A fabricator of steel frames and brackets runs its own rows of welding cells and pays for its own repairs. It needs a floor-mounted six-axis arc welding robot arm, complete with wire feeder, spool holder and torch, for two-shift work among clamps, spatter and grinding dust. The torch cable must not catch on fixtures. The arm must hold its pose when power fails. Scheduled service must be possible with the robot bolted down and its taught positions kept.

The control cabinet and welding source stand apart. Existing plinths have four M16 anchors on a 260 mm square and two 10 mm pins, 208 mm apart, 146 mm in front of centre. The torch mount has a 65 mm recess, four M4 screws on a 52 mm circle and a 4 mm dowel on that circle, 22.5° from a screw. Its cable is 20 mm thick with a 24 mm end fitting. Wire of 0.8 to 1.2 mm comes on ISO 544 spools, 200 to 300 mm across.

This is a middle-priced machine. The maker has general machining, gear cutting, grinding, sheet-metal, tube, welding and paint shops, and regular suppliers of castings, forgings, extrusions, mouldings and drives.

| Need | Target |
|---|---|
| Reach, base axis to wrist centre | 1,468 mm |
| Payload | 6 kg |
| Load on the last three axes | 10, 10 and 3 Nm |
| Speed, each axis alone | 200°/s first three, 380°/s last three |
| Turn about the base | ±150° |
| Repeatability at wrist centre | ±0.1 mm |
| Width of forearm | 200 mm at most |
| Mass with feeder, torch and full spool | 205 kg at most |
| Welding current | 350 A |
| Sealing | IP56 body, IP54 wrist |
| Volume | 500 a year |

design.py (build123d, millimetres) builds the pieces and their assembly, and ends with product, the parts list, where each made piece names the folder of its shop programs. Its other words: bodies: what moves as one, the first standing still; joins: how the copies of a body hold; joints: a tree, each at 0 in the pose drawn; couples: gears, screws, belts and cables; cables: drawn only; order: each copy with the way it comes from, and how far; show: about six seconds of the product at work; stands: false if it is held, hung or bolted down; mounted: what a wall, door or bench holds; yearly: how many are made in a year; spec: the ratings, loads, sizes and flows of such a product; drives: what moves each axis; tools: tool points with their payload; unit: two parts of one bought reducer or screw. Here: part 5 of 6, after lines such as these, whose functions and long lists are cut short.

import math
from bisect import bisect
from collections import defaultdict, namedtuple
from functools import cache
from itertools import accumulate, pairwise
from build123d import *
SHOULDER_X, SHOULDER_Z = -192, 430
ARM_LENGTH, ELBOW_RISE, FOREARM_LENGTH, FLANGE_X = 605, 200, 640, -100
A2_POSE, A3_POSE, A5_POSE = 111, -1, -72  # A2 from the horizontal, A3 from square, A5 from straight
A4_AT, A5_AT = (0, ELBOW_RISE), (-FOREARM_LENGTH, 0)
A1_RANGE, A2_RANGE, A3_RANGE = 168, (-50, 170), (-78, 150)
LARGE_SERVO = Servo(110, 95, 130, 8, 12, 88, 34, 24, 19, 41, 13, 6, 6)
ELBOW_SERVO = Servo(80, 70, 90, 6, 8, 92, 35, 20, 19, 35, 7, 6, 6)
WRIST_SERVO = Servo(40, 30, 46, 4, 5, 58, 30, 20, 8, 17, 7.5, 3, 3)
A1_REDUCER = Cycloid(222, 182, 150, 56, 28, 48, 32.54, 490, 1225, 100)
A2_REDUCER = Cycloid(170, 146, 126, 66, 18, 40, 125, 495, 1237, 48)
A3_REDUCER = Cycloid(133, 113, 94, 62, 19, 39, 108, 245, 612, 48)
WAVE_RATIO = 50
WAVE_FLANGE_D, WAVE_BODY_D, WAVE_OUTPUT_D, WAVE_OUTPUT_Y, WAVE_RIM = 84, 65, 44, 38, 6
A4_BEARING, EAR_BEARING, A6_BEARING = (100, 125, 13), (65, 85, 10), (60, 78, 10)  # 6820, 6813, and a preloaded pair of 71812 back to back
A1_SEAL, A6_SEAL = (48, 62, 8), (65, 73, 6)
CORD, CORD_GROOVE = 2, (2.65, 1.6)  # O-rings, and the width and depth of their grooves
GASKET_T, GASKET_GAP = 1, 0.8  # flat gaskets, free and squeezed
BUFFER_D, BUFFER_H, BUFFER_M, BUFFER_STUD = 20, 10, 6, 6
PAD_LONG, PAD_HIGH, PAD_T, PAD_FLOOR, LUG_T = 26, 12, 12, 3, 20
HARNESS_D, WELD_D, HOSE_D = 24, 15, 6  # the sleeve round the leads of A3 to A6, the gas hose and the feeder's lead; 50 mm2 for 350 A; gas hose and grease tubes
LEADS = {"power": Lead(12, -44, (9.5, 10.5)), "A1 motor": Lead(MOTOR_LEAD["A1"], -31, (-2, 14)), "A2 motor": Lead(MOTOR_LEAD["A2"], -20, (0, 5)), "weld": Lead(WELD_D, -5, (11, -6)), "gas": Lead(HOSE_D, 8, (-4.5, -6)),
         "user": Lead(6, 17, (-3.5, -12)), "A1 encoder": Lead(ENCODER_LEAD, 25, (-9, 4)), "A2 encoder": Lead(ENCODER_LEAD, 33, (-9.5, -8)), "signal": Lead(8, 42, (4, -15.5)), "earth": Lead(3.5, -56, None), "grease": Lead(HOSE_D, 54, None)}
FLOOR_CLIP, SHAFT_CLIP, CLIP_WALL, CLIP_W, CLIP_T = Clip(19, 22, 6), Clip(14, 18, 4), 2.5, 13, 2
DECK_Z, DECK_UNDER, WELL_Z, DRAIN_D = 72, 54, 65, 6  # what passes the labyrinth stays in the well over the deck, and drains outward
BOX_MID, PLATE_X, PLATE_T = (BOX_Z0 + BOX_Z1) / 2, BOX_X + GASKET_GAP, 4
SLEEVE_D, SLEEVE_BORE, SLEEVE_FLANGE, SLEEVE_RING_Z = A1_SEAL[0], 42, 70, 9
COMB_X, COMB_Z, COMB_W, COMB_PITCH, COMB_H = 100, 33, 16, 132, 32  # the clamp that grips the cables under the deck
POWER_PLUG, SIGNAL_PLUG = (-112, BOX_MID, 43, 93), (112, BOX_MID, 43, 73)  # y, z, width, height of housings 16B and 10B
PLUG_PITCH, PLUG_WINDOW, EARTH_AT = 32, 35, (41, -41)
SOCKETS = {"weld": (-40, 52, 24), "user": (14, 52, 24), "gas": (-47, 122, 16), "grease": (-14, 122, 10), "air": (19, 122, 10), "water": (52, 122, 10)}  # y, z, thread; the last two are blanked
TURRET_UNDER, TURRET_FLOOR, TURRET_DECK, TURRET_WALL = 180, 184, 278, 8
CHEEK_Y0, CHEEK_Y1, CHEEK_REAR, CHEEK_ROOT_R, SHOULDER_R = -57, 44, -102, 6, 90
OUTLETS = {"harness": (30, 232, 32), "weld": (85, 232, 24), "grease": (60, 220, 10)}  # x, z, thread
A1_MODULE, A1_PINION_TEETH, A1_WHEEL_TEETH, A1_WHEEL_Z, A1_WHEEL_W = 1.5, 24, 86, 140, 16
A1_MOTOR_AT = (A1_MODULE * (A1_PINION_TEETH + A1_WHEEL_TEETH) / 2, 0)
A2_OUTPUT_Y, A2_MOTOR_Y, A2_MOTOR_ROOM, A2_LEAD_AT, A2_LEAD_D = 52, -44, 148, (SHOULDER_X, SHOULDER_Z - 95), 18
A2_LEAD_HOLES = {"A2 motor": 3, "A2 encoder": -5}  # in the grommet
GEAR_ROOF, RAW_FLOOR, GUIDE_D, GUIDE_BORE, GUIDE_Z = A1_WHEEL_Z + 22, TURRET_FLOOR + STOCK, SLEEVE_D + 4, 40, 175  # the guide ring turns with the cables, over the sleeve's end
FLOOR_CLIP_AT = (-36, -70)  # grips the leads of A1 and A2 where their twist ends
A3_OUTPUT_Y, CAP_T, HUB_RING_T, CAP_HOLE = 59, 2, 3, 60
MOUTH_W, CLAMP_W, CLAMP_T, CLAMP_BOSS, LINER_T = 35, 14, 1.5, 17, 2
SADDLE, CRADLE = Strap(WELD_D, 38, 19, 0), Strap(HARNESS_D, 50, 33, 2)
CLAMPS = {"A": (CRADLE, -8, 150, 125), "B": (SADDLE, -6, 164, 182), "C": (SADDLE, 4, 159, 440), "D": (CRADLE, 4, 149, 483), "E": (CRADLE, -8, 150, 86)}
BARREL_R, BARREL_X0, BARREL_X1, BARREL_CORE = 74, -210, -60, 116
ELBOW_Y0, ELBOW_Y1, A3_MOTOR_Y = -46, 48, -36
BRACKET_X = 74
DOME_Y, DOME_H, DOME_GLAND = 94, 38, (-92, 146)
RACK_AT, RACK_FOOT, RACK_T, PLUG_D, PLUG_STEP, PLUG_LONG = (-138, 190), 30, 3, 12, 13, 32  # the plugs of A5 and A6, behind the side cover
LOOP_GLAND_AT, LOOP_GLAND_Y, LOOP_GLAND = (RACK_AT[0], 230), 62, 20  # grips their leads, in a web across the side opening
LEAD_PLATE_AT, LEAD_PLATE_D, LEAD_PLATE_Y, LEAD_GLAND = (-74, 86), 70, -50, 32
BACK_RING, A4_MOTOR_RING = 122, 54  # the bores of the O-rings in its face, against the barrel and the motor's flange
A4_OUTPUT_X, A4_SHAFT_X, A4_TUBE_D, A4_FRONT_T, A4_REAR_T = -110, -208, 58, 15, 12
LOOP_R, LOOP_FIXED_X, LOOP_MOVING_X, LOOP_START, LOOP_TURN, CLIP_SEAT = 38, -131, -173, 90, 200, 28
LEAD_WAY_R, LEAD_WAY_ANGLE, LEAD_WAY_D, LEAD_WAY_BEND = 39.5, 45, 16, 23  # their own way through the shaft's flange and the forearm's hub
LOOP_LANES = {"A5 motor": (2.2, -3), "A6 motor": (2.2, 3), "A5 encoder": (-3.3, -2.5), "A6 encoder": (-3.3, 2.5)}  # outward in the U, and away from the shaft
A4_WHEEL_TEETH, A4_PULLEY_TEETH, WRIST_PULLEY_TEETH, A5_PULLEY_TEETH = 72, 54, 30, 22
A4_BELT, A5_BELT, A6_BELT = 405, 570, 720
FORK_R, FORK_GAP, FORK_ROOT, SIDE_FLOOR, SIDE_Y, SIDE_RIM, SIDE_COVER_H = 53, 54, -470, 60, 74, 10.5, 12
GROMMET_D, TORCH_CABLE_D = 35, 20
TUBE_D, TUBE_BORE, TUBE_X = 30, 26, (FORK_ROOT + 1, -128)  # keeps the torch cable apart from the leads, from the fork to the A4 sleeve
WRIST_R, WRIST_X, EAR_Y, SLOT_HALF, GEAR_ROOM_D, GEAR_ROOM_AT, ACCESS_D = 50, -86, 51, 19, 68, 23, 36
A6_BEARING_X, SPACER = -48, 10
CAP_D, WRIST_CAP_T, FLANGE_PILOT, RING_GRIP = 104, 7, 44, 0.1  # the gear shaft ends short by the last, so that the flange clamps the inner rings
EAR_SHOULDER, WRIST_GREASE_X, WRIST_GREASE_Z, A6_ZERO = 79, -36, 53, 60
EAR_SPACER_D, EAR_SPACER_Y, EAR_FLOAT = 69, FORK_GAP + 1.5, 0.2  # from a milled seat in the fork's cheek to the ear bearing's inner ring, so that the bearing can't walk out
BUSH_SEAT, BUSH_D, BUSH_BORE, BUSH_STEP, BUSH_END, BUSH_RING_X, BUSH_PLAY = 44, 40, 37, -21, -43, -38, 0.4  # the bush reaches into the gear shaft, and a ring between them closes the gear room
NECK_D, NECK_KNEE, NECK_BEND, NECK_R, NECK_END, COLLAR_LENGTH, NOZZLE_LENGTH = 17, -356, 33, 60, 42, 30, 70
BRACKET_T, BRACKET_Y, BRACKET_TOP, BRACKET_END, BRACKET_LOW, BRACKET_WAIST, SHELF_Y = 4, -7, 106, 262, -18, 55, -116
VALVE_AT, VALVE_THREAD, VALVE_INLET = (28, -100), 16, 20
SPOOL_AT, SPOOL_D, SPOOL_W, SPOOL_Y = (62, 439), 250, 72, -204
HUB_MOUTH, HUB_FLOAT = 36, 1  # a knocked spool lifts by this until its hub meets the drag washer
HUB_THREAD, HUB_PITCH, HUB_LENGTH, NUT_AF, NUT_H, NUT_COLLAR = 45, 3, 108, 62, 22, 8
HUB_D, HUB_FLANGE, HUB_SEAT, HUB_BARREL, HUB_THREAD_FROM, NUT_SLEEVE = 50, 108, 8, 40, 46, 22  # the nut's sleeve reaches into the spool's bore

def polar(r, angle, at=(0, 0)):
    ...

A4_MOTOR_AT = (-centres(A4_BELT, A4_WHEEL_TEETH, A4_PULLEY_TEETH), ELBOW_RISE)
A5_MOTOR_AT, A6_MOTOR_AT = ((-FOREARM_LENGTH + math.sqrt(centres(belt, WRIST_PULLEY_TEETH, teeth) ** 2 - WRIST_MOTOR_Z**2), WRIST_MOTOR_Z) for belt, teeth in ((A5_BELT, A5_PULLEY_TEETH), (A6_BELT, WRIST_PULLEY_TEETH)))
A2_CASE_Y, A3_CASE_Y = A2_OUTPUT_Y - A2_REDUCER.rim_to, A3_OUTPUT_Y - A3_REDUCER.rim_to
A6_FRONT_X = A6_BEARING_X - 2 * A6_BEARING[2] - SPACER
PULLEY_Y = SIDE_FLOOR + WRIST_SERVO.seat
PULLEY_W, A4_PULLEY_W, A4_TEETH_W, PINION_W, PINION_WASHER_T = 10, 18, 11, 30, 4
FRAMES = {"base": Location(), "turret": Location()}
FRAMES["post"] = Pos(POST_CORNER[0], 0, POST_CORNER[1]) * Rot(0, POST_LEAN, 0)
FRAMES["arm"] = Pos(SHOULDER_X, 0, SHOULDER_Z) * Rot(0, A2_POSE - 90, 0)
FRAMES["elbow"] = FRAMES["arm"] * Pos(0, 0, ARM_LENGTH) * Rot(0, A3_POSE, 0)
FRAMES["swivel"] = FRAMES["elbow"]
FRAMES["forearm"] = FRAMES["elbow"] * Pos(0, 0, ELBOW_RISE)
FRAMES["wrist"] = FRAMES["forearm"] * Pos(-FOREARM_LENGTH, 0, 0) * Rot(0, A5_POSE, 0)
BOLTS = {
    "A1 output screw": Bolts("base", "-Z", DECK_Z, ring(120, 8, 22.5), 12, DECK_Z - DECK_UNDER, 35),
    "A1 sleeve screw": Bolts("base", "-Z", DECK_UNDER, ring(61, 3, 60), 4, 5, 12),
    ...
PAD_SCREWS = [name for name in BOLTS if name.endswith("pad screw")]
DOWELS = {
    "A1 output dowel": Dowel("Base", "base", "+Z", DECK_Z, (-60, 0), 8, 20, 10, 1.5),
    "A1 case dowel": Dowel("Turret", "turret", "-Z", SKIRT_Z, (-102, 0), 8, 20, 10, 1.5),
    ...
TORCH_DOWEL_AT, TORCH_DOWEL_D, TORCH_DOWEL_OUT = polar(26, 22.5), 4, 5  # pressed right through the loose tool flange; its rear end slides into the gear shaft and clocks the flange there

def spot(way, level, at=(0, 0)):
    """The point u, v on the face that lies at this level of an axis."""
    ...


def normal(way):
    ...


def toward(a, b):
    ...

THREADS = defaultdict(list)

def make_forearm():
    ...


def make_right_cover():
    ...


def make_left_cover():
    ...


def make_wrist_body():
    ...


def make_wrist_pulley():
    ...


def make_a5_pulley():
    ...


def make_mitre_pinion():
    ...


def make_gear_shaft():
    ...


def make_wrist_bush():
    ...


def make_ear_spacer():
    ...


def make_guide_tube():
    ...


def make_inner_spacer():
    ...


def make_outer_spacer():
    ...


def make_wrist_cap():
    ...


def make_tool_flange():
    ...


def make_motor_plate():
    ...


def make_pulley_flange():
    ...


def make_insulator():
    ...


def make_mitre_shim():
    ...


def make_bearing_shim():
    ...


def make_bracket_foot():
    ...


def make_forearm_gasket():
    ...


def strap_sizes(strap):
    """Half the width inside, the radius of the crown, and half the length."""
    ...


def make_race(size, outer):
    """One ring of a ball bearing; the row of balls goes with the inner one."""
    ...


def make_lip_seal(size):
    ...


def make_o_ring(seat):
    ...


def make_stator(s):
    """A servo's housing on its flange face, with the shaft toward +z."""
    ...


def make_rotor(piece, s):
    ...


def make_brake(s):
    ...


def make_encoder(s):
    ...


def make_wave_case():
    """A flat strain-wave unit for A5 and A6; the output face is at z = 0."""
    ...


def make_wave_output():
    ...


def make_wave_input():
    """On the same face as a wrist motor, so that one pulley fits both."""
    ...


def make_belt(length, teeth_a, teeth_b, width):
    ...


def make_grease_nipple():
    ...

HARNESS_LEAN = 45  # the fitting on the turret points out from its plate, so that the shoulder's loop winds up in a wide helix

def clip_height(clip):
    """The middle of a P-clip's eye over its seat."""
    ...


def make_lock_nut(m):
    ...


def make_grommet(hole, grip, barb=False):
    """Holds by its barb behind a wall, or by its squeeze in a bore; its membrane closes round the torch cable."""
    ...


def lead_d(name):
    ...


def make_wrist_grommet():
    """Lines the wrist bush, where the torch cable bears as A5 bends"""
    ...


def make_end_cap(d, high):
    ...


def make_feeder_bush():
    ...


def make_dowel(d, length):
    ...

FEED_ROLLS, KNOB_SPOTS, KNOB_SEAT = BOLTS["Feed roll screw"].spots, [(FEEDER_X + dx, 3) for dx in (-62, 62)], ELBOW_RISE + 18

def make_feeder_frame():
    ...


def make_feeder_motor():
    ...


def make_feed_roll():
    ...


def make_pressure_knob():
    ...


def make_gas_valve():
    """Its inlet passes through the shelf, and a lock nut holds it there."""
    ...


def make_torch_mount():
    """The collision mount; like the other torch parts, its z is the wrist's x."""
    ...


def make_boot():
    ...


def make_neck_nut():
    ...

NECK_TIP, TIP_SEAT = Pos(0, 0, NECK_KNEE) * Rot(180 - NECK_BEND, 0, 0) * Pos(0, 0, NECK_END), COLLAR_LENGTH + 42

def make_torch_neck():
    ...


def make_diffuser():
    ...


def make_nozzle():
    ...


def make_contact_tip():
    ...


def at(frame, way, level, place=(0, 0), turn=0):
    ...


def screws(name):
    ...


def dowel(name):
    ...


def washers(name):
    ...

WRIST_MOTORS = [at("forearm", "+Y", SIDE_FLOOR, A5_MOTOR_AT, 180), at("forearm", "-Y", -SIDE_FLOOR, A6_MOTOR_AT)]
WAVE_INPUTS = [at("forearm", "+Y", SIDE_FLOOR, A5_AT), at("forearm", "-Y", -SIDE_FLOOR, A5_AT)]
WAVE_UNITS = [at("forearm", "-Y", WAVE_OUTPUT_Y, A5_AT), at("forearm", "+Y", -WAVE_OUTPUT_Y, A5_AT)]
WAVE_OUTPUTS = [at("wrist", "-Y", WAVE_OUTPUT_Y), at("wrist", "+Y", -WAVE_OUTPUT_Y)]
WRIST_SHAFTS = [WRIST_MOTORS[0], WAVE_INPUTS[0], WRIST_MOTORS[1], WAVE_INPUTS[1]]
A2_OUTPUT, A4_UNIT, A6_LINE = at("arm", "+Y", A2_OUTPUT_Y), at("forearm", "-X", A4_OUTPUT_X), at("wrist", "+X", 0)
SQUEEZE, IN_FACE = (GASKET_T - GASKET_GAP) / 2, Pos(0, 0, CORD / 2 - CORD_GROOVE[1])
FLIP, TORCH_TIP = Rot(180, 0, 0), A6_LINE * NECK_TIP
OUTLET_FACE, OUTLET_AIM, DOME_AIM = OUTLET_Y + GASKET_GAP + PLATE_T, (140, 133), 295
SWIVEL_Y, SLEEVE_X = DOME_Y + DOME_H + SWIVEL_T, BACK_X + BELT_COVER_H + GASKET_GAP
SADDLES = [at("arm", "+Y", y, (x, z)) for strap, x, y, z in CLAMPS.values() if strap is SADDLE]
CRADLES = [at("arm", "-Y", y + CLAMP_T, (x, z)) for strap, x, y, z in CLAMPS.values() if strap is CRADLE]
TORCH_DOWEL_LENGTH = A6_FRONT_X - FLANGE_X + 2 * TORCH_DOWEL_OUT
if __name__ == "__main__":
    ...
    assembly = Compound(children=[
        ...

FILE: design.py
        at("elbow", "+X", BRACKET_X) * make_bracket_foot(),  # Bracket foot-1
        at("elbow", "+Z", BRACKET_TOP) * make_insulator(),  # Insulator-1
        *[at("elbow", "-Z", BRACKET_TOP - BRACKET_T, place) * make_feeder_bush() for place in BOLTS["Feeder screw"].spots],  # Feeder bush
        *washers("Feeder screw"),  # Feeder washer
        FRAMES["elbow"] * make_feeder_frame(),  # Feeder frame-1
        FRAMES["elbow"] * make_feeder_motor(),  # Feeder motor-1
        *[at("elbow", "+Y", 0, place) * make_feed_roll() for place in FEED_ROLLS],  # Feed roll
        *[at("elbow", "+Z", KNOB_SEAT, place) * make_pressure_knob() for place in KNOB_SPOTS],  # Pressure knob
        at("elbow", "+Z", BRACKET_TOP, VALVE_AT) * make_gas_valve(),  # Gas valve-1
        at("elbow", "-Z", BRACKET_TOP - BRACKET_T, VALVE_AT) * make_lock_nut(VALVE_THREAD),  # Lock nut M16-3
        FRAMES["forearm"] * make_forearm(),  # Forearm-1
        *[at("forearm", "-Y", y) * make_forearm_gasket() for y in (SIDE_Y + GASKET_GAP + SQUEEZE, SQUEEZE - SIDE_Y)],  # Forearm gasket
        FRAMES["forearm"] * make_right_cover(),  # Right cover-1
        FRAMES["forearm"] * make_left_cover(),  # Left cover-1
        at("forearm", "+X", FORK_ROOT) * make_grommet(GROMMET_D, 8, barb=True),  # Grommet-1
        at("forearm", "+X", TUBE_X[0]) * make_guide_tube(),  # Guide tube-1
        at("forearm", "+Y", -EAR_SPACER_Y, A5_AT) * make_ear_spacer(),  # Ear spacer-1
        *[place * make_motor_plate() for place in WRIST_MOTORS],  # Motor plate
        *[place * make_stator(WRIST_SERVO) for place in WRIST_MOTORS],  # Wrist servo stator
        *[place * make_rotor("Wrist servo rotor", WRIST_SERVO) for place in WRIST_MOTORS],  # Wrist servo rotor
        *[place * make_brake(WRIST_SERVO) for place in WRIST_MOTORS],  # Wrist servo brake
        *[place * make_encoder(WRIST_SERVO) for place in WRIST_MOTORS],  # Wrist servo encoder

        *[place * make_wave_case() for place in WAVE_UNITS],  # Wrist reducer case
        *[place * make_wave_output() for place in WAVE_OUTPUTS],  # Wrist reducer output
        *[place * make_wave_input() for place in WAVE_INPUTS],  # Wrist reducer input
        WRIST_SHAFTS[0] * Pos(0, 0, WRIST_SERVO.seat) * make_a5_pulley(),  # A5 pulley-1
        *[place * Pos(0, 0, WRIST_SERVO.seat) * make_wrist_pulley() for place in WRIST_SHAFTS[1:]],  # Wrist pulley
        *[place * Pos(0, 0, WRIST_SERVO.seat + PULLEY_W) * make_pulley_flange() for place in WRIST_SHAFTS],  # Pulley flange
        at("forearm", "-Y", PULLEY_Y + 9, A5_AT, toward(A5_AT, A5_MOTOR_AT)) * make_belt(A5_BELT, WRIST_PULLEY_TEETH, A5_PULLEY_TEETH, 6),  # A5 belt-1
        at("forearm", "-Y", -PULLEY_Y - 3, A5_AT, toward(A5_AT, A6_MOTOR_AT)) * make_belt(A6_BELT, WRIST_PULLEY_TEETH, WRIST_PULLEY_TEETH, 6),  # A6 belt-1
        FRAMES["wrist"] * make_wrist_body(),  # Wrist body-1
        at("wrist", "+Y", -EAR_Y) * make_race(EAR_BEARING, False),  # Ear bearing inner-1
        at("wrist", "+Y", -EAR_Y) * make_race(EAR_BEARING, True),  # Ear bearing outer-1
        at("wrist", "-Y", -SLOT_HALF) * make_end_cap(ACCESS_D, 4),  # End cap-1
        at("wrist", "+Y", 0) * make_mitre_pinion(),  # Mitre pinion-1
        at("wrist", "+Y", -WAVE_OUTPUT_Y) * make_mitre_shim(),  # Mitre shim-1
        A6_LINE * make_wrist_bush(),  # Wrist bush-1
        A6_LINE * make_wrist_grommet(),  # Wrist grommet-1
        at("wrist", "+X", BUSH_RING_X) * make_o_ring(BUSH_D + 2 * CORD_GROOVE[1]),  # Bush ring-1
        at("wrist", "-Z", -WRIST_GREASE_Z, (WRIST_GREASE_X, 0)) * make_grease_nipple(),  # Grease nipple-3
        A6_LINE * make_gear_shaft(),  # Gear shaft-1
        *[at("wrist", "-X", A6_BEARING_X - k * (A6_BEARING[2] + SPACER)) * make_race(A6_BEARING, False) for k in (0, 1)],  # A6 bearing inner
        *[at("wrist", "-X", A6_BEARING_X - k * (A6_BEARING[2] + SPACER)) * make_race(A6_BEARING, True) for k in (0, 1)],  # A6 bearing outer
        at("wrist", "-X", A6_BEARING_X - A6_BEARING[2]) * make_inner_spacer(),  # Inner spacer-1
        at("wrist", "-X", A6_BEARING_X - A6_BEARING[2]) * make_outer_spacer(),  # Outer spacer-1
        at("wrist", "-X", A6_FRONT_X) * make_bearing_shim(),  # Bearing shim-1
        A6_LINE * make_wrist_cap(),  # Wrist cap-1
        at("wrist", "+X", WRIST_X - WRIST_CAP_T) * make_lip_seal(A6_SEAL),  # A6 seal-1
        A6_LINE * make_tool_flange(),  # Tool flange-1
        A6_LINE * Pos(*TORCH_DOWEL_AT, FLANGE_X - TORCH_DOWEL_OUT) * make_dowel(TORCH_DOWEL_D, TORCH_DOWEL_LENGTH),  # Torch dowel-1
        A6_LINE * make_torch_mount(),  # Collision mount-1
        A6_LINE * make_boot(),  # Boot-1
        A6_LINE * make_neck_nut(),  # Neck nut-1
        A6_LINE * make_torch_neck(),  # Torch neck-1
        TORCH_TIP * make_diffuser(),  # Gas diffuser-1
        TORCH_TIP * Pos(0, 0, COLLAR_LENGTH) * make_nozzle(),  # Gas nozzle-1
        TORCH_TIP * Pos(0, 0, TIP_SEAT) * make_contact_tip(),  # Contact tip-1
        *screws("A1 output screw"),  # A1 output screw
        *screws("A1 sleeve screw"),  # A1 sleeve screw
        *screws("Earth screw"),  # Earth screw
        *screws("Deck plug"),  # Deck plug
        *screws("Comb screw"),  # Comb screw
        *screws("Floor plate screw"),  # Floor plate screw
        *screws("Connector plate screw"),  # Connector plate screw
        *screws("Power plug screw"),  # Power plug screw
        *screws("Signal plug screw"),  # Signal plug screw
        *screws("Board screw"),  # Board screw
        *screws("Cell holder screw"),  # Cell holder screw
        *screws("Cell cover screw"),  # Cell cover screw
        *screws("A1 case screw"),  # A1 case screw
        *screws("A1 wheel screw"),  # A1 wheel screw
        *screws("A1 motor screw"),  # A1 motor screw
        *screws("Floor plug"),  # Floor plug
        *screws("Clip screw"),  # Clip screw
        *screws("A1 pinion screw"),  # A1 pinion screw
        *screws("A2 case screw"),  # A2 case screw
        *screws("A2 motor screw"),  # A2 motor screw
        *screws("A2 vent screw"),  # A2 vent screw
        *screws("A2 input screw"),  # A2 input screw
        *screws("Motor cover screw"),  # Motor cover screw
        *screws("Turret cover screw"),  # Turret cover screw
        *screws("Outlet plate screw"),  # Outlet plate screw
        *screws("Post screw"),  # Post screw
        *screws("Conduit arm screw"),  # Conduit arm screw
        *screws("Spindle screw"),  # Spindle screw
        *screws("Drag screw"),  # Drag screw
        *screws("A2 output screw"),  # A2 output screw
        *screws("A3 output screw"),  # A3 output screw
        *screws("Lower cap screw"),  # Lower cap screw
        *screws("Upper cap screw"),  # Upper cap screw
        *screws("Clamp screw A"),  # Clamp screw A
        *screws("Clamp screw B"),  # Clamp screw B
        *screws("Clamp screw C"),  # Clamp screw C
        *screws("Clamp screw D"),  # Clamp screw D
        *screws("Clamp screw E"),  # Clamp screw E
        *screws("A2 front pad screw"),  # A2 front pad screw
        *screws("A2 rear pad screw"),  # A2 rear pad screw
        *screws("A3 front pad screw"),  # A3 front pad screw
        *screws("A3 rear pad screw"),  # A3 rear pad screw
        *screws("A3 case screw"),  # A3 case screw
        *screws("A3 motor screw"),  # A3 motor screw
        *screws("A3 vent screw"),  # A3 vent screw
        *screws("A3 input screw"),  # A3 input screw
        *screws("Back plate screw"),  # Back plate screw
        *screws("A4 case screw"),  # A4 case screw
        *screws("A4 motor screw"),  # A4 motor screw
        *screws("A4 wheel screw"),  # A4 wheel screw
        *screws("A4 pulley screw"),  # A4 pulley screw
        *screws("Belt cover screw"),  # Belt cover screw
        *screws("A4 sleeve screw"),  # A4 sleeve screw
        *screws("Dome screw"),  # Dome screw
        *screws("Plug rack screw"),  # Plug rack screw
        *screws("Lead plate screw"),  # Lead plate screw
        *screws("Bracket screw"),  # Bracket screw
        *screws("Feeder screw"),  # Feeder screw
        *screws("Feeder motor screw"),  # Feeder motor screw
        *screws("Feed roll screw"),  # Feed roll screw
        *screws("Shaft clip screw"),  # Shaft clip screw
        *screws("A4 shaft screw"),  # A4 shaft screw
        *screws("A4 output screw"),  # A4 output screw
        *screws("A5 case screw"),  # A5 case screw
        *screws("A5 plate screw"),  # A5 plate screw
        *screws("A5 motor screw"),  # A5 motor screw
        *screws("A5 pulley screw"),  # A5 pulley screw
        *screws("A5 cover screw"),  # A5 cover screw
        *screws("A6 case screw"),  # A6 case screw
        *screws("A6 plate screw"),  # A6 plate screw
        *screws("A6 motor screw"),  # A6 motor screw
        *screws("A6 pulley screw"),  # A6 pulley screw
        *screws("A6 cover screw"),  # A6 cover screw
        *screws("A5 output screw"),  # A5 output screw
        *screws("Mitre pinion screw"),  # Mitre pinion screw
        *screws("Wrist cap screw"),  # Wrist cap screw
        *screws("A6 vent screw"),  # A6 vent screw
        *screws("Flange screw"),  # Flange screw
        *screws("Torch screw"),  # Torch screw
        dowel("A1 output dowel"),  # A1 output dowel-1
        dowel("A1 case dowel"),  # A1 case dowel-1
        dowel("A2 case dowel"),  # A2 case dowel-1
        dowel("A2 output dowel"),  # A2 output dowel-1
        dowel("A3 output dowel"),  # A3 output dowel-1
        dowel("A3 case dowel"),  # A3 case dowel-1
        dowel("A4 case dowel"),  # A4 case dowel-1
        dowel("A4 output dowel"),  # A4 output dowel-1
        dowel("A4 shaft dowel"),  # A4 shaft dowel-1
        dowel("A5 output dowel"),  # A5 output dowel-1
    ])


# ---------------------------------------------------------------- Product

def copies(*names):
    """Copy names: all screws of a bolted joint, or else the first copy unless another is named."""
    return [copy for name in names for copy in ([f"{name}-{k + 1}" for k in range(len(BOLTS[name].spots))] if name in BOLTS else [name if name.rpartition("-")[2].isdigit() else name + "-1"])]


def series(name, *numbers):
    return [f"{name}-{k}" for k in numbers]


def point(frame, *xyz):
    return [round(v, 3) for v in (FRAMES[frame] * Pos(*xyz)).position]


def heading(frame, way):
    way = normal(way) if isinstance(way, str) else Vector(way).normalized()
    return [round(v, 6) for v in (FRAMES[frame] * Pos(way)).position - FRAMES[frame].position]


def hinge(name, on, moves, frame, xyz, way, **more):
    return {"name": name, "type": "hinge", "on": on, "moves": moves, "at": point(frame, *xyz), "axis": heading(frame, way), **more}


def first(*names):
    return {"put": copies(*names)}


def put(frame, way, travel, *names):
    return {"put": [n for name in names for n in ([name] if name[0] == "@" else copies(name))], "from": heading(frame, way), "travel": travel}


def fasten(*names):
    return [put(BOLTS[name].frame, BOLTS[name].way, BOLTS[name].length + 2, name) for name in names]


def pin(*names):
    return [put(DOWELS[name].frame, DOWELS[name].way, DOWELS[name].length, name) for name in names]


def stretch(name):
    return {"put": copies(name), "in_place": "opened"}


def group(name, *steps):
    return {"group": name, "steps": list(steps)}


def servo(name, k=1):
    return [f"{name} {part}-{k}" for part in ("stator", "rotor", "brake", "encoder")]


def unit(name, k=1):
    return [f"{name} reducer {part}-{k}" for part in ("case", "output", "input")]


def cable(d, *stops, finish="black rubber"):
    """Stops are (frame, point, direction)."""
    carrier = {"post": "turret"}
    return {"d": d, "finish": finish, "through": [[carrier.get(frame, frame), point(frame, *xyz), heading(frame, way)] for frame, xyz, way in stops]}


def run(frame, r, *corners):
    """Stops along a way from corner to corner, with bends of radius r."""
    points = [Vector(c) for c in corners]
    ways = [(b - a).normalized() for a, b in pairwise(points)]
    stops = [(frame, points[0], ways[0])]
    for corner, (a, b) in zip(points[1:], pairwise(ways)):
        angle, inward = a.get_angle(b), (b - a * a.dot(b)).normalized()
        start, steps = corner - a * r * math.tan(math.radians(angle / 2)), math.ceil(angle / 30)
        stops += [(frame, start + (a * s + inward * (1 - c)) * r, a * c + inward * s) for c, s in (polar(1, angle * k / steps) for k in range(steps + 1))]
    stops.append((frame, points[-1], ways[-1]))
    return stops[:1] + [b for a, b in pairwise(stops) if (b[1] - a[1]).length > 2]


def beside(stops, offset):
    """One lead of a bundle: it keeps its place beside the bundle's middle through all bends."""
    offset, last, moved = Vector(offset), stops[0][2], []
    for frame, place, way in stops:
        offset, last = offset - (last + way) * (offset.dot(way) / (1 + last.dot(way))), way
        moved.append((frame, place + offset, way))
    return moved


def backward(stops):
    return [(frame, place, way * -1) for frame, place, way in stops[::-1]]


def to_comb(name, start, *via):
    """From the connector plate through the base's passage and the comb."""
    return [("base", (PLATE_X - 11, *start), "-X"), *(("base", *stop) for stop in via), *(("base", (COMB_X + s * COMB_W / 2, LEADS[name].y, COMB_Z), "-X") for s in (1, -1))]


# The ways on which the leads twist with A1: a turn under the deck, the sleeve, and half a turn in the turret. Each has 935 mm or more between its grips, for 180 degrees a metre
COIL_Z = 25
UNDER_DECK = run("base", 42, (0, 0, DECK_Z), (0, 0, 24), (-75, 84, COIL_Z), (-122, 41, COIL_Z), (-106, -109, COIL_Z), (-49, -72, COIL_Z))
TO_CLIP = run("turret", 44, (0, 0, GUIDE_Z), (0, 0, 234), (-104, 95, 226), (-146, 18, 206), (-135, -94, 225), (-81, -79, 208))
TO_HARNESS = run("turret", 48, (0, 0, GUIDE_Z), (0, 0, 240), (-116, 5, 237), (-97, 108, 245), (-46, 97, 239))
TO_WELD = run("turret", 45, (0, 0, GUIDE_Z), (0, 0, 241), (-94, -10, 248), (-100, 86, 223), (-13, 78, 222))
TRUNK_LANES = {"power": (3, 6), "signal": (-7, 5), "gas": (4, -9), "user": (0, -2.5)}  # in the fitting on the turret
CLIP_LANES = {"A1 motor": (1.5, -4.5), "A2 motor": (-4.5, 2), "A1 encoder": (6, 1.5), "A2 encoder": (2.5, 5.5)}


def riser(name, start, via, above, *stops):
    """A lead from the connector plate, round under the deck and up its lane of the A1 sleeve."""
    d, _, lane = LEADS[name]
    return cable(d, *to_comb(name, start, *via), *backward(beside(UNDER_DECK, (*lane, 0))), *beside(above, (*lane, 0)), *stops)


def in_clip(name):
    dy, dz = CLIP_LANES[name]
    return [("turret", (FLOOR_CLIP_AT[0] + s * CLIP_W / 2, FLOOR_CLIP_AT[1] + dy, RAW_FLOOR + clip_height(FLOOR_CLIP) + dz), "+X") for s in (-1, 1)]


def in_outlet(name, dx=0, dz=0):
    return "turret", (OUTLETS[name][0] + dx, OUTLET_FACE - 11, OUTLETS[name][1] + dz), "+Y"


def in_a2_grommet(name):
    return [("turret", (SHOULDER_X + A2_LEAD_HOLES[name], CHEEK_Y0 + dy, A2_LEAD_AT[1]), "-Y") for dy in (7, -2)]


def in_clamp(k):
    strap, x, y, z = CLAMPS[k]
    y += strap.high - strap_sizes(strap)[0] if strap is SADDLE else CLAMP_T - strap.high + strap_sizes(strap)[0]
    return [("arm", (x, y, z + s * (CLAMP_W / 2 + 2)), "+Z") for s in (-1, 1)]


def at_fitting(frame, face, place, aim, d, way=1, lean=0):
    """The mouth of an angled fitting on a +Y face; lean: out from the face."""
    along, out = polar(1, lean)
    spout = spot("Y", out, polar(along, aim))
    return frame, spot("Y", face + d / 2 + 1, place) + spout * (d + 4), spout * way


# Where each lead lies in the fitting on the side cover; the first six go on as one bundle through the neck, with slack for lifting the cover
SIDE_LANES = {"A3 motor": (-1.5, -8.5), "A3 encoder": (5, -9), "A4 motor": (-3, -1.5), "A4 encoder": (3, 3), "gas": (4, -2.5), "user": (9, 1),
              "A5 motor": (-1, 9.5), "A6 motor": (5, 8.5), "A5 encoder": (-8.5, -6), "A6 encoder": (-8.5, 1.5)}
FITTING_END, NECK_LANE = spot("Y", DOME_Y + DOME_H - 11, DOME_GLAND), (3, -2.5)
NECK_GLAND = (LEAD_PLATE_AT[0] - NECK_LANE[0], LEAD_PLATE_AT[1] - NECK_LANE[1])
THROUGH_NECK = run("elbow", 36, FITTING_END, spot("Y", 61, DOME_GLAND), (-104, 15, 129), spot("Y", -16, NECK_GLAND), spot("Y", LEAD_PLATE_Y - 14, NECK_GLAND))


def neck_lead(name, d, *stops):
    return cable(d, *beside(THROUGH_NECK, spot("Y", 0, SIDE_LANES[name])), *stops)


def rack_plug(name, end):
    """The lower (-1) or upper end of a wrist lead's plug."""
    dx, dy = (math.copysign(PLUG_STEP / 2, v) for v in LOOP_LANES[name])
    return RACK_AT[0] + dx, DOME_Y + RACK_T + dy, RACK_AT[1] + end * PLUG_LONG / 2


def to_rack(name, y, z, under):
    """In a U that reaches in to y, turns at z, and rises from under the plug."""
    start, plug = FITTING_END + spot("Y", 0, SIDE_LANES[name]), rack_plug(name, -1)
    return cable(lead_d(name), *run("elbow", 3.2 * lead_d(name), start, (start.X, y, start.Z), (plug[0], y, z), (*plug[:2], under), plug))


def wrist_lead(name, *stops):
    """From its plug through the gland, round the A4 shaft and back in a U that rolls by half of A4's angle, then through the clip and the shaft's flange."""
    side, out = LOOP_LANES[name]
    r, bend, last = LOOP_R + out, (LOOP_FIXED_X - LOOP_MOVING_X) / 2 + side, LEAD_WAY_BEND - side
    legs = [LOOP_START + (LOOP_TURN - LOOP_START) * k / 4 for k in range(5)]

    def stop(frame, x, angle, aside, way, rise=0):
        """aside: mm on round the shaft from the angle; way: along the shaft and round it."""
        turn = angle + math.degrees(aside / r)
        return frame, (x, *polar(r + rise, turn, A4_AT if frame == "elbow" else (0, 0))), (way[0], *polar(way[1], turn + 90))

    plug, gland = rack_plug(name, 1), (LOOP_GLAND_AT[0] + side, LOOP_GLAND_AT[1] + out)
    return cable(lead_d(name), ("elbow", plug, "+Z"), ("elbow", ((plug[0] + gland[0]) / 2, *polar(gland[1] - plug[2], 45, (plug[1] - gland[1] + plug[2], plug[2]))), (gland[0] - plug[0], -20, 20)),
                 *(("elbow", spot("Y", LOOP_GLAND_Y + dy, gland), "-Y") for dy in (6, -11)),
                 *(stop("elbow", LOOP_FIXED_X + side, angle, 0, (0, 1)) for angle in legs[:-1]),
                 *(stop("elbow" if c > 0 else "forearm", (LOOP_FIXED_X + LOOP_MOVING_X) / 2 + bend * c, LOOP_TURN, bend * s, (-s, c)) for c, s in (polar(1, a) for a in range(0, 180, 30))),
                 *(stop("forearm", LOOP_MOVING_X - side, angle, 0, (0, -1)) for angle in legs[::-1]),
                 *(stop("forearm", LOOP_MOVING_X - LEAD_WAY_BEND + last * c, LEAD_WAY_ANGLE, side + last * (1 - s), (-s, -c), (LEAD_WAY_R - LOOP_R) * (1 - c)) for c, s in (polar(1, a) for a in (0, 30, 60, 90))),
                 stop("forearm", A4_SHAFT_X - 42, LEAD_WAY_ANGLE, side, (-1, 0), LEAD_WAY_R - LOOP_R), *stops)


def made(name, material, finish, **more):
    return {name: {"folder": name.lower().replace(" ", "_"), "material": material, "finish": finish, **more}}


def bought(name, what, finish=None, grams=None, **more):
    extra = {"finish": finish, "grams": grams, "threads": THREADS.get(name), **more}
    return {name: {"bought": what, **{key: value for key, value in extra.items() if value}}}


def bought_servo(name, what, grams):
    looks = {"stator": "dark grey paint", "rotor": "steel", "brake": "dark grey paint", "encoder": "dark grey plastic"}
    return {k: v for (part, finish), g in zip(looks.items(), grams) for k, v in bought(f"{name} {part}", what, finish, g).items()}


def bought_reducer(name, what, grams):
    return {k: v for part, g in zip(("case", "output", "input"), grams) for k, v in bought(f"{name} reducer {part}", what, "steel", g).items()}


def bought_bearing(name, what, grams):
    return {**bought(name + " inner", what, "steel", grams / 2), **bought(name + " outer", what, "steel", grams / 2)}


PAINT, GREY = "#2c3638 paint", "#4a4b4d paint"
IRON, DUCTILE, CAST_ALLOY, BAR_ALLOY = "cast iron", "ductile iron", "aluminium A356", "aluminium 6061-T6"
SHEET, GEAR_STEEL = "mild steel S235", "alloy steel 42CrMo4"
FEEDER, TORCH = "four-roll wire feeder 24 V 90 W, 0.8 to 1.2 mm", "robot torch neck 350 A with nut, diffuser, nozzle and M6 tip"
MOUNT = "torch collision mount with switch and boot, insulated"
SWIVEL_FITTING = f"sealed right-angle swivel fitting M32 with strain relief for a {HARNESS_D} mm sleeve"
A1_RATIO, A4_RATIO, A5_RATIO = A1_REDUCER.ratio * A1_WHEEL_TEETH / A1_PINION_TEETH, WAVE_RATIO * A4_WHEEL_TEETH / A4_PULLEY_TEETH, WAVE_RATIO * WRIST_PULLEY_TEETH / A5_PULLEY_TEETH
EFFICIENCY = {"cycloid": 0.8, "wave": 0.75, "mitre": 0.95}


def cycloid(c, kind=""):
    return f"{kind}cycloidal reducer {c.flange} across, {c.ratio}:1, {c.rated} Nm, with main bearings and output seal"


def cycloid_drive(joint, motor, torque, ratio, c):
    return {"joint": joint, "by": motor[:2], "rated": min(round(torque * ratio * EFFICIENCY["cycloid"]), c.rated), "peak": c.peak, "speed": 230, "brake": True}


product = {
    "name": "Six-axis hollow-wrist welding robot",
    "yearly": 500,
    "pieces": {
        **made("Base", IRON, PAINT), **made("Turret", DUCTILE, PAINT), **made("Lower arm", CAST_ALLOY, PAINT),
        **made("Elbow", CAST_ALLOY, PAINT), **made("Forearm", CAST_ALLOY, PAINT), **made("Wrist body", CAST_ALLOY, PAINT),
        **made("Turret cover", CAST_ALLOY, PAINT), **made("Elbow cover", CAST_ALLOY, PAINT), **made("Belt cover", CAST_ALLOY, PAINT),
        **made("Right cover", CAST_ALLOY, PAINT), **made("Left cover", CAST_ALLOY, PAINT), **made("Motor cover", "PC-ABS V0", "#454648 plastic"),
        **made("Back plate", BAR_ALLOY, PAINT), **made("Spool post", BAR_ALLOY, GREY),
        **made("Floor plate", SHEET, "zinc steel"), **made("Connector plate", "stainless steel 304", "stainless steel"), **made("Outlet plate", SHEET, "black paint"),
        **made("Lead plate", SHEET, GREY), **made("Lower cap", SHEET, PAINT), **made("Upper cap", SHEET, PAINT), **made("Motor plate", SHEET, "zinc steel"),
        **made("Pinion washer", SHEET, "blackened steel"), **made("A4 flange", SHEET, "zinc steel"), **made("Pulley flange", SHEET, "zinc steel"), **made("Drag washer", SHEET, "zinc steel"),
        **made("Clamp", "steel DC01", "zinc steel"), **made("Cradle", "steel DC01", "zinc steel"), **made("Clamp bar", SHEET, "zinc steel"), **made("Cell cover", "stainless steel 304", "stainless steel"),
        **made("Feeder bracket", SHEET, GREY), **made("Bracket foot", SHEET, GREY), **made("Conduit arm", SHEET, GREY),
        **made("Lower hub ring", SHEET, "blackened steel"), **made("Upper hub ring", SHEET, "blackened steel"),
        **made("Mitre shim", "steel DC01", "steel"), **made("Bearing shim", "steel DC01", "steel"), **made("Wrist bush", "stainless steel 304", "stainless steel"), **made("Guide ring", "acetal (POM)", "white plastic"),
        **made("Insulator", "acetal (POM)", "white plastic"), **made("Guard disc", "PC", "clear"), **made("Guard band", "PC", "clear"),
        **made("A1 sleeve", "steel C45", "blackened steel"), **made("A1 wheel", GEAR_STEEL, "steel"), **made("A1 pinion", GEAR_STEEL, "steel"),
        **made("A4 shaft", "aluminium 7075-T6", "aluminium"), **made("A4 sleeve", "acetal (POM)", "white plastic"), **made("Guide tube", "acetal (POM)", "white plastic"), **made("Ear spacer", BAR_ALLOY, "aluminium"),
        **made("A4 wheel", BAR_ALLOY, "aluminium"), **made("A4 pulley", BAR_ALLOY, "aluminium"), **made("Wrist pulley", BAR_ALLOY, "aluminium"), **made("A5 pulley", BAR_ALLOY, "aluminium"),
        **made("Mitre pinion", GEAR_STEEL, "steel"), **made("Gear shaft", GEAR_STEEL, "steel"),
        **made("Inner spacer", "steel C45", "steel"), **made("Outer spacer", "steel C45", "steel"), **made("Wrist cap", BAR_ALLOY, PAINT), **made("Tool flange", "steel C45", "blackened steel"),
        **made("Spindle", "steel C45", "zinc steel"), **made("Drag spring", "spring steel", "steel"),
        **made("Spool hub", "acetal (POM)", "#454648 plastic", threads=[{"male": True, "d": HUB_THREAD, "pitch": HUB_PITCH, "from": [0, 0, HUB_THREAD_FROM], "to": [0, 0, HUB_LENGTH]}]),
        **made("Hub nut", "acetal (POM)", "#454648 plastic", threads=[{"male": False, "d": HUB_THREAD, "pitch": HUB_PITCH, "from": [0, 0, -NUT_SLEEVE], "to": [0, 0, NUT_H]}]),
        **{k: v for name in ("Floor", "Panel", "Turret", "Outlet", "Elbow", "Lead", "Belt", "Forearm", "Cell", "Sleeve") for k, v in made(name + " gasket", "rubber NBR", "black rubber").items()},
        **made("Motor gasket", "foam", "black rubber"),
        **made("Battery board", "FR4", "green plastic"),
        **bought_servo("Large servo", "AC servo motor 110 frame 1.5 kW 5 Nm, 5,000 rpm at most, with 24 V brake and absolute encoder", (3900, 1400, 1100, 200)),
        **bought_servo("A3 servo", "AC servo motor 80 frame 750 W 2.4 Nm, 5,000 rpm at most, with 24 V brake and absolute encoder", (1800, 600, 600, 150)),
        **bought_servo("A4 servo", "AC servo motor 60 frame 200 W 0.64 Nm, 6,000 rpm at most, with 24 V brake and absolute encoder", (700, 220, 400, 100)),
        **bought_servo("Wrist servo", "AC servo motor 40 frame 100 W 0.32 Nm, 6,000 rpm at most, with 24 V brake and absolute encoder", (340, 80, 200, 50)),
        **bought_reducer("A1", cycloid(A1_REDUCER, "hollow "), (5500, 6800, 1000)),
        **bought_reducer("A2", cycloid(A2_REDUCER), (2800, 4900, 230)),
        **bought_reducer("A3", cycloid(A3_REDUCER), (1400, 2400, 230)),
        **bought_reducer("A4", "large-bore strain wave reducer size 32, 50:1, 43 Nm", (950, 900, 400)),
        **bought_reducer("Wrist", "flat strain wave reducer size 20, 50:1, 17 Nm", (420, 170, 100)),
        **bought_bearing("A4 bearing", "ball bearing 6820-2RS 100x125x13", 310), **bought_bearing("Ear bearing", "ball bearing 6813-2RS 65x85x10, clearance C3", 130),
        **bought_bearing("A6 bearing", "angular contact ball bearing 71812 60x78x10, matched for medium preload", 100),
        **bought("A4 belt", f"toothed belt HTD {A4_BELT}-3M-9", "black rubber", 10, material="rubber CR"),
        **bought("A5 belt", f"toothed belt HTD {A5_BELT}-3M-6", "black rubber", 9, material="rubber CR"),
        **bought("A6 belt", f"toothed belt HTD {A6_BELT}-3M-6", "black rubber", 11, material="rubber CR"),
        **bought("A1 seal", "radial shaft seal 48x62x8 NBR", "black rubber", 15, material="rubber NBR"), **bought("A6 seal", "radial shaft seal 65x73x6 NBR", "black rubber", 10, material="rubber NBR"),
        **{k: v for name, seat in (("A1 case ring", A1_REDUCER.body), ("A2 case ring", A2_REDUCER.body), ("A3 case ring", A3_REDUCER.body), ("Large servo ring", LARGE_SERVO.pilot), ("A3 servo ring", ELBOW_SERVO.pilot),
                                   ("A1 output ring", A1_REDUCER.ring), ("A2 output ring", A2_REDUCER.ring), ("A3 output ring", A3_REDUCER.ring), ("Sleeve ring", SLEEVE_D),
                                   *((name, bore + 2 * CORD_GROOVE[1]) for name, bore in (("Bush ring", BUSH_D), ("Barrel ring", BACK_RING), ("A4 servo ring", A4_MOTOR_RING))))
           for k, v in bought(name, f"ORING {seat - 2 * CORD_GROOVE[1]:g}x{CORD}", material="rubber NBR").items()},
        **bought("End cap", "sealing end cap 36x4 NBR", "black rubber", 5, material="rubber NBR"), **bought("Hub plug", f"ribbed tube plug {HUB_MOUTH}", "#454648 plastic", 3, material="TPE"),
        **bought("Grommet", f"membrane grommet {GROMMET_D} for a 20 mm cable", "black rubber", 6, material="rubber NBR"), **bought("Sleeve grommet", "membrane grommet 40 for a 20 mm cable", "black rubber", 6, material="rubber NBR"),
        **bought("Friction washer", "felt washer 26x56x1", "grey felt", 1, material="felt"),
        **bought("Buffer", f"polyurethane buffer {BUFFER_D}x{BUFFER_H} with M6 stud", "black rubber", 10),
        **bought("Stop pad", f"polyurethane stop pad {PAD_LONG}x{PAD_HIGH}x{PAD_T}, 95 Shore A, with steel back", "black rubber", 8),
        **bought("Cable comb", "split strain relief bar with rubber inserts for eleven leads", "black plastic", 80),
        **bought("Cable clip", f"rubber-lined P-clip {FLOOR_CLIP.bore}", "zinc steel", 12), **bought("Shaft clip", f"rubber-lined P-clip {SHAFT_CLIP.bore}", "zinc steel", 9),
        **{k: v for name, strap in (("Clamp liner", SADDLE), ("Cradle liner", CRADLE)) for k, v in bought(name, f"slit clamp insert for a {strap.cable} mm cable", "black rubber", 6, material="rubber NBR").items()},
        **bought("Lead grommet", f"slit grommet {A2_LEAD_D} for two leads", "black rubber", 2, material="rubber NBR"), **bought("Wrist grommet", f"nylon push-in cable grommet {BUSH_BORE}, bore {BUSH_BORE - 4}", "black plastic", 6, material="PA6"),
        **bought("Shaft grommet", f"slit grommet {LEAD_WAY_D} for four leads", "black rubber", 2, material="rubber NBR"), **bought("Cap plug", f"snap-in hole plug {CAP_HOLE}", "#2c3638 plastic", 7, material="TPE"),
        **bought("Grease elbow", f"swivel push-in elbow M6 for {HOSE_D} mm grease tube", "brass", 12), **bought("Grease inlet", "bulkhead grease nipple M10 with push-in end", "zinc steel", 15),
        **bought("Grease outlet", "bulkhead drain valve M10 with push-in end", "zinc steel", 18), **bought("Blanking plug", "blanking plug M10 with seal", "chrome", 12),
        **bought("Feeder bush", "insulating shoulder bush M6", "black plastic", 1, material="PA6-GF30"), **bought("Feeder washer", "ISO7089 M6"), **bought("A4 motor washer", "ISO7089 M4"),
        **bought("Earth lug", "ring terminal M5 for 2.5 mm2", "copper", 0.5), **bought("Grease nipple", "grease nipple DIN 71412 M6", "zinc steel", 4),
        **bought("Power plug", "bulkhead connector size 16B, 40 poles and earth, 16 A 500 V, for motors and brakes", "aluminium", 330),
        **bought("Signal plug", "bulkhead connector size 10B, 42 poles, for encoders", "aluminium", 210),
        **bought("Welding socket", "welding current socket 50 mm2 400 A, insulated", "black plastic", 120), **bought("User socket", "round socket 16 pins M24", "chrome", 40),
        **bought("Gas coupling", "bulkhead gas coupling M16", "brass", 35), **bought("Conduit coupling", "pull-out wire conduit coupling M16 with insulating liner", "chrome", 60),
        **bought("Lead gland", f"cable gland M{LEAD_GLAND} with a slit insert for six leads", "dark grey plastic", 26), **bought("Loop gland", f"cable gland M{LOOP_GLAND} with a slit insert for four leads", "dark grey plastic", 12),
        **bought("Harness fitting", f"split {HARNESS_LEAN} degree fitting M32 with strain relief for a {HARNESS_D} mm sleeve", "dark grey plastic", 60),
        **bought("Swivel socket", SWIVEL_FITTING, "dark grey plastic", 15), **bought("Swivel elbow", SWIVEL_FITTING, "dark grey plastic", 50),
        **bought("Plug rack", "four keyed M12 plugs in a holder: two of 6 poles, 250 V 8 A, for motor and brake, and two screened ones of 8 poles for the encoders", "black plastic", 70),
        **bought("Welding plug", "right-angle welding current connector 50 mm2 400 A, M24, insulated", "dark grey plastic", 120),
        **{k: v for m, grams in ((10, 4), (16, 7), (24, 11), (32, 15)) for k, v in bought(f"Lock nut M{m}", f"lock nut M{m}x1.5", "zinc steel", grams).items()},
        **bought("Standoff", "hexagon spacer M3x10 with stud", "brass", 2), **bought("Cell holder", "holder with two lithium cells ER26500 3.6 V 8.5 Ah", "black plastic", 130),
        **bought("Drive pin", "grooved pin 8x20 to ISO 8740", "steel", 8), **bought("Torch dowel", f"ISO2338 {TORCH_DOWEL_D}x{TORCH_DOWEL_LENGTH}"),
        **{name: {"bought": f"ISO2338 {p.d}x{p.length}"} for name, p in DOWELS.items() if not p.land},
        **{k: v for name, p in DOWELS.items() if p.land for k, v in bought(name, f"small-head diamond locating pin, {p.length} long, hardened and ground, shank {p.shank} p6, head {p.d} f7 with lands of {p.land}", "steel", material="bearing steel 100Cr6").items()},
        **bought("Wire spool", "spool of welding wire 1.0 mm, 250 x 72, bore and drive hole to ISO 544", "#58585a plastic", 10000),
        **bought("Feeder frame", FEEDER, "aluminium", 2600), **bought("Feeder motor", FEEDER, "aluminium", 4700), **bought("Feed roll", FEEDER, "steel", 100), **bought("Pressure knob", FEEDER, "aluminium", 50),
        **bought("Gas valve", "solenoid gas valve 24 V 6 W with bulkhead inlet M16", "grey plastic", 200),
        **bought("Collision mount", MOUNT, "blackened steel", 1100), **bought("Boot", MOUNT, "black rubber", 40, material="rubber EPDM"),
        **bought("Neck nut", TORCH, "blackened steel", 90), **bought("Torch neck", TORCH, "black plastic", 330), **bought("Gas diffuser", TORCH, "brass", 80),

        **bought("Gas nozzle", TORCH, "chrome", 55), **bought("Contact tip", TORCH, "copper", 10),
        **{name: {"bought": f"{b.standard} M{b.m}x{b.length}", "finish": "zinc steel" if b.standard == "ISO7380" else "blackened steel"} for name, b in BOLTS.items()},
    },
    "bodies": {
        "base": copies("Base"),
        "turret": copies("Turret", "A1 reducer case", "A1 case ring", "A1 case screw", "A1 seal", "Guide ring", "Grease elbow-2", "Turret gasket", "Turret cover", "Turret cover screw", "A1 motor screw", "A2 motor screw", "A2 vent screw",
                         *(f"Large servo {part}-{k}" for part in ("stator", "brake", "encoder", "ring") for k in (1, 2)), "Outlet gasket", "Outlet plate", "Outlet plate screw", "Harness fitting-1", "Welding plug",
                         "Floor plug", "Cable clip", "Clip screw", "Lead grommet", "A1 case dowel", "A2 case dowel", "Grease outlet", "Lock nut M32", "Lock nut M10-4",
                         "Lock nut M24-3", "A2 reducer case", "A2 case ring", "A2 case screw", "Motor gasket", "Motor cover", "Motor cover screw", "Spool post", "Post screw", "Conduit arm", "Conduit arm screw",
                         "Conduit coupling", "Lock nut M16-2", "Guard disc", "Guard band", "Spindle", "Spindle screw", "Friction washer", "Drag spring", "Drag washer", "Drag screw"),
        "spool": copies("Spool hub", "Drive pin", "Wire spool", "Hub nut", "Hub plug"),
        "arm": copies("Lower arm", "A2 reducer output", "A2 output screw", "A3 reducer output", "A3 output screw", "A2 output dowel", "A3 output dowel", "Lower cap", "Lower cap screw", "Upper cap", "Upper cap screw",
                      *(f"{name}-{k}" for name in ("Grease nipple", "Cap plug", "Clamp", "Clamp liner") for k in (1, 2)), *(f"{name}-{k}" for name in ("Cradle", "Cradle liner", "Clamp bar") for k in (1, 2, 3)),
                      *(f"Clamp screw {k}" for k in CLAMPS), *series("Stop pad", 1, 2, 3, 4), *PAD_SCREWS, "Lower hub ring", "Upper hub ring", "A2 output ring", "A3 output ring"),
        "elbow": copies("Elbow", "A3 reducer case", "A3 case ring", "A3 case screw", *(f"{axis} servo {part}" for axis in ("A3", "A4") for part in ("stator", "brake", "encoder")), "A3 servo ring", "A3 motor screw",
                        "A4 motor screw", "Elbow gasket", "Elbow cover", "Dome screw", "Swivel socket", "Lead plate", "Lead plate screw", "Lead gland", "Lock nut M32-2", "Back plate", "Back plate screw", "A4 reducer case", "A4 case screw",
                        "A4 bearing outer", "A4 belt", "Belt cover", "Belt cover screw", "A4 sleeve", "A4 sleeve screw", "Feeder bracket", "Bracket screw", "Insulator", "Feeder frame", "Feeder motor",
                        *series("Feed roll", 1, 2, 3, 4), *series("Pressure knob", 1, 2), "Feeder screw", "Feeder motor screw", "Feed roll screw", "Gas valve", "Lock nut M16-3",
                        "Bracket foot", "Plug rack", "Plug rack screw", "Loop gland", "Barrel ring", "A4 servo ring", "Sleeve gasket", "A3 case dowel", "A4 case dowel",
                        "A3 vent screw", "Lead gasket", "Belt gasket", "Sleeve grommet", *(f"{name}-{k}" for name in ("A4 motor washer", "Feeder bush", "Feeder washer") for k in (1, 2, 3, 4))),
        "swivel": copies("Swivel elbow"),
        "forearm": copies("Forearm", "A4 shaft", "A4 shaft screw", "A4 bearing inner", "A4 reducer output", "A4 output screw", "Right cover", "Left cover", "Grommet", "A5 belt", "A6 belt", "Ear bearing inner", "A4 output dowel", "A4 shaft dowel",
                          "Shaft clip", "Shaft clip screw", "Shaft grommet", "Guide tube", "Ear spacer",
                          *(f"{name}-{k}" for name in ("Forearm gasket", "Motor plate", "Wrist servo stator", "Wrist servo brake", "Wrist servo encoder", "Wrist reducer case") for k in (1, 2)),
                          *(f"{axis} {kind} screw" for axis in ("A5", "A6") for kind in ("case", "plate", "motor", "cover"))),
        "wrist": copies("Wrist body", "Wrist reducer output-1", "A5 output screw", "Ear bearing outer", "End cap", *series("A6 bearing outer", 1, 2), "Outer spacer", "Wrist bush", "Wrist grommet", "Bearing shim", "Wrist cap", "Wrist cap screw", "A6 seal",
                        "A5 output dowel", "Grease nipple-3", "A6 vent screw"),
        "flange": copies("Gear shaft", "Bush ring", *series("A6 bearing inner", 1, 2), "Inner spacer", "Tool flange", "Flange screw", "Torch dowel", "Collision mount", "Torch screw", "Boot", "Neck nut", "Torch neck", "Gas diffuser", "Gas nozzle", "Contact tip"),
        "A1 input": copies("A1 reducer input", "A1 wheel", "A1 wheel screw"),
        "A1 rotor": copies("Large servo rotor-1", "A1 pinion", "Pinion washer", "A1 pinion screw"),
        "A2 rotor": copies("Large servo rotor-2", "A2 reducer input", "A2 input screw"),
        "A3 rotor": copies("A3 servo rotor", "A3 reducer input", "A3 input screw"),
        "A4 input": copies("A4 reducer input", "A4 wheel", "A4 wheel screw"),
        "A4 rotor": copies("A4 servo rotor", "A4 pulley", "A4 flange", "A4 pulley screw"),
        "A5 rotor": ["Wrist servo rotor-1", "A5 pulley-1", "Pulley flange-1", "A5 pulley screw-1"],
        "A5 input": ["Wrist reducer input-1", "Wrist pulley-1", "Pulley flange-2", "A5 pulley screw-2"],
        "A6 rotor": ["Wrist servo rotor-2", "Wrist pulley-2", "Pulley flange-3", "A6 pulley screw-1"],
        "A6 input": ["Wrist reducer input-2", "Wrist pulley-3", "Pulley flange-4", "A6 pulley screw-2"],
        "A6 pinion": copies("Wrist reducer output-2", "Mitre shim", "Mitre pinion", "Mitre pinion screw"),
    },
    "joins": [[*copies(a, b), how] for a, b, how in (
        ("A1 seal", "Turret", "press"), ("A6 seal", "Wrist cap", "press"), ("End cap", "Wrist body", "press"), ("Grommet", "Forearm", "snap"), ("Sleeve grommet", "A4 sleeve", "press"), ("Hub plug", "Spool hub", "press"),
        ("Drive pin", "Spool hub", "press"), ("Torch dowel", "Tool flange", "press"), ("Guard band", "Guard disc", "glue"),
        ("Guide ring", "Turret", "press"), ("Lead grommet", "Turret", "press"), ("Wrist bush", "Wrist body", "press"), ("Wrist grommet", "Wrist bush", "press"), ("Feeder bracket", "Bracket foot", "weld"),
        ("Cap plug-1", "Lower cap", "snap"), ("Cap plug-2", "Upper cap", "snap"), ("Shaft grommet", "A4 shaft", "press"), ("Guide tube", "Grommet", "press"),
        *((f"{name} liner-{k + 1}", f"{name}-{k + 1}", "clamp") for name, places in (("Clamp", SADDLES), ("Cradle", CRADLES)) for k in range(len(places))),
        *((name, p.piece, "press") for name, p in DOWELS.items()),
        ("A4 bearing inner", "A4 shaft", "press"), ("Ear bearing outer", "Wrist body", "press"),
        ("A6 bearing inner-1", "Gear shaft", "press"), ("A6 bearing inner-2", "Gear shaft", "press"))],
    "joints": [
        hinge("A1", "base", "turret", "base", (0, 0, DECK_Z + 30), "+Z", range=[-A1_RANGE, A1_RANGE]),
        hinge("A2", "turret", "arm", "arm", (0, A2_CASE_Y, 0), "+Y", range=[limit - A2_POSE for limit in A2_RANGE]),
        hinge("A3", "arm", "elbow", "elbow", (0, A3_CASE_Y, 0), "+Y", range=[limit - A3_POSE for limit in A3_RANGE]),
        hinge("A4", "elbow", "forearm", "forearm", (A4_SHAFT_X, 0, 0), "-X", range=[-190, 190]),
        hinge("A5", "forearm", "wrist", "wrist", (0, 0, 0), "+Y", range=[-110 - A5_POSE, 130 - A5_POSE]),
        hinge("A6", "wrist", "flange", "wrist", (A6_FRONT_X, 0, 0), "-X", range=[-190, 190]),
        hinge("spool", "turret", "spool", "turret", (SPOOL_AT[0], SPOOL_Y, SPOOL_AT[1]), "+Y", holds_by=["Friction washer-1", "Spool hub-1"]),
        hinge("swivel", "elbow", "swivel", "elbow", spot("Y", SWIVEL_Y, DOME_GLAND), "+Y", slack=True),  # the harness turns it, by 45 degrees each way
        hinge("A1 input", "turret", "A1 input", "turret", (0, 0, A1_WHEEL_Z), "+Z"),
        hinge("A1 rotor", "turret", "A1 rotor", "turret", (*A1_MOTOR_AT, TURRET_FLOOR), "+Z"),
        hinge("A2 rotor", "turret", "A2 rotor", "arm", (0, A2_MOTOR_Y, 0), "+Y"),
        hinge("A3 rotor", "elbow", "A3 rotor", "elbow", (0, A3_MOTOR_Y, 0), "+Y"),
        hinge("A4 input", "elbow", "A4 input", "forearm", (BARREL_X1, 0, 0), "-X"),
        hinge("A4 rotor", "elbow", "A4 rotor", "elbow", (BARREL_X1, *A4_MOTOR_AT), "-X"),
        hinge("A5 input", "forearm", "A5 input", "wrist", (0, SIDE_FLOOR, 0), "+Y"),
        hinge("A5 rotor", "forearm", "A5 rotor", "forearm", spot("Y", SIDE_FLOOR, A5_MOTOR_AT), "+Y"),
        hinge("A6 pinion", "wrist", "A6 pinion", "wrist", (0, -WAVE_OUTPUT_Y, 0), "-Y"),
        hinge("A6 input", "forearm", "A6 input", "wrist", (0, -SIDE_FLOOR, 0), "-Y"),
        hinge("A6 rotor", "forearm", "A6 rotor", "forearm", spot("Y", -SIDE_FLOOR, A6_MOTOR_AT), "-Y"),
    ],
    "couples": [
        {"follows": "A1 input", "drive": "A1", "ratio": A1_REDUCER.ratio, "between": copies("A1 reducer input", "A1 reducer output"), "unit": True},
        {"follows": "A1 rotor", "drive": "A1 input", "ratio": -A1_WHEEL_TEETH / A1_PINION_TEETH, "between": copies("A1 pinion", "A1 wheel")},
        {"follows": "A2 rotor", "drive": "A2", "ratio": A2_REDUCER.ratio, "between": copies("A2 reducer input", "A2 reducer output"), "unit": True},
        {"follows": "A3 rotor", "drive": "A3", "ratio": -A3_REDUCER.ratio, "between": copies("A3 reducer input", "A3 reducer output"), "unit": True},
        {"follows": "A4 input", "drive": "A4", "ratio": -WAVE_RATIO, "between": copies("A4 reducer input", "A4 reducer output"), "unit": True},
        {"follows": "A4 rotor", "drive": "A4 input", "between": copies("A4 pulley", "A4 wheel"), "belt": "A4 belt-1"},
        {"follows": "A5 input", "drive": "A5", "ratio": -WAVE_RATIO, "between": ["Wrist reducer input-1", "Wrist reducer output-1"], "unit": True},
        {"follows": "A5 rotor", "drive": "A5 input", "between": copies("A5 pulley", "Wrist pulley-1"), "belt": "A5 belt-1"},
        {"follows": "A6 pinion", "drive": "A6", "ratio": -1, "between": copies("Mitre pinion", "Gear shaft")},
        {"follows": "A6 input", "drive": "A6 pinion", "ratio": -WAVE_RATIO, "between": ["Wrist reducer input-2", "Wrist reducer output-2"], "unit": True},
        {"follows": "A6 rotor", "drive": "A6 input", "between": series("Wrist pulley", 2, 3), "belt": "A6 belt-1"},
    ],
    # Rated: the motor's torque through its gearing, or the reducer's own rating if that is less. Speeds: the most of each axis alone, for moves between seams
    # A5 also carries the torque of A6, through the mitre pair: 14 Nm with both wrist loads and the wrist's weight
    "drives": [
        cycloid_drive("A1", servo("Large servo", 1), 5, A1_RATIO, A1_REDUCER),
        cycloid_drive("A2", servo("Large servo", 2), 5, A2_REDUCER.ratio, A2_REDUCER),
        cycloid_drive("A3", servo("A3 servo"), 2.4, A3_REDUCER.ratio, A3_REDUCER),
        {"joint": "A4", "by": servo("A4 servo")[:2], "rated": round(0.64 * A4_RATIO * EFFICIENCY["wave"]), "peak": 90, "speed": 430, "brake": True},
        {"joint": "A5", "by": servo("Wrist servo", 1)[:2], "rated": round(0.32 * A5_RATIO * EFFICIENCY["wave"]), "peak": 34, "speed": 430, "brake": True},
        {"joint": "A6", "by": servo("Wrist servo", 2)[:2], "rated": round(0.32 * WAVE_RATIO * EFFICIENCY["wave"] * EFFICIENCY["mitre"]), "peak": 32, "speed": 630, "brake": True, "with": "A5"},
    ],
    "tools": [{"on": "Tool flange-1", "at": point("wrist", FLANGE_X, 0, 0), "payload_kg": 6}],
    # Rails, all from the cabinet, which holds the six drivers and the two-channel stop circuit that takes their power and sets the brakes:
    #   motors 3 x 230 V: A1 and A2 8 A (24 peak) on 1.5 mm2, A3 4.5 (14) on 0.75, A4 1.6 (5), A5 and A6 1 (3) on 0.5, from drivers 1 to 6 by the power plug (two poles a phase for A1 and A2) and the power trunk
    #   brakes 24 V 3 A, from each driver's brake output by the same plug, trunk and motor leads
    #   protective earth from the power plug to the base's earth screw, and in each motor's lead to the link that carries it
    #   encoders 5 V 1 A with their serial pairs, by the signal plug, the signal trunk and a screened lead to each
    #   encoder back-up 3.6 V 1 mA, from the two cells (17 Ah: two years without mains) by the battery board into the signal trunk
    #   feeder 24 V 5 A, gas valve 24 V 0.3 A and the collision switch's 24 V stop input, by the user socket and the user lead to the feeder's terminal box
    #   welding current 350 A, from the inverter by the welding socket and a 50 mm2 cable of its own to the feeder's torch connector
    "cables": [
        # Through the A1 sleeve and on, unbroken, into the harness: the power and signal trunks of A3 to A6, the gas hose and the user lead
        riser("power", POWER_PLUG[:2], [((207, -78, 68), (-0.6, 1.3, -0.7)), ((150, -46, 37), (-1, 0.1, -0.2))], TO_HARNESS, in_outlet("harness", *TRUNK_LANES["power"])),
        riser("signal", SIGNAL_PLUG[:2], [((207, 74, 69), (-0.9, -1, -0.6)), ((151, 43, 36), (-1.1, 0, -0.1))], TO_HARNESS, in_outlet("harness", *TRUNK_LANES["signal"])),
        riser("gas", SOCKETS["gas"][:2], [((205, -19, 81), (-0.8, 0.5, -1)), ((154, 7, 38), (-1.1, 0.1, -0.3))], TO_HARNESS, in_outlet("harness", *TRUNK_LANES["gas"])),
        riser("user", SOCKETS["user"][:2], [], TO_HARNESS, in_outlet("harness", *TRUNK_LANES["user"])),
        riser("weld", SOCKETS["weld"][:2], [], TO_WELD, *run("turret", 3 * WELD_D + 1, (34, 78, 228), spot("Y", 107, OUTLETS["weld"][:2]), in_outlet("weld")[1])[1:]),
        cable(LEADS["earth"].d, *to_comb("earth", (POWER_PLUG[0], BOX_MID - 33), ((194, -74, 38), (-1.1, 0.5, -0.1)), ((150, LEADS["earth"].y, COMB_Z), "-X")), ("base", (EARTH_AT[0] + 6, EARTH_AT[1], DECK_UNDER - 3), (-1, 0, 0.3)), finish="green plastic"),
        # Motor and brake, then encoder, of A1 and of A2
        riser("A1 motor", (POWER_PLUG[0], BOX_MID + 20), [((199, -69, 84), (-0.3, 1.1, -0.8)), ((155, -33, 39), (-1, 0.1, -0.3))], TO_CLIP, *in_clip("A1 motor"),
              *run("turret", 28, in_clip("A1 motor")[1][1], (10, *in_clip("A1 motor")[1][1][1:]), (-8, -19, 248), (-21, 0, 289), (16, 0, 289))[1:]),
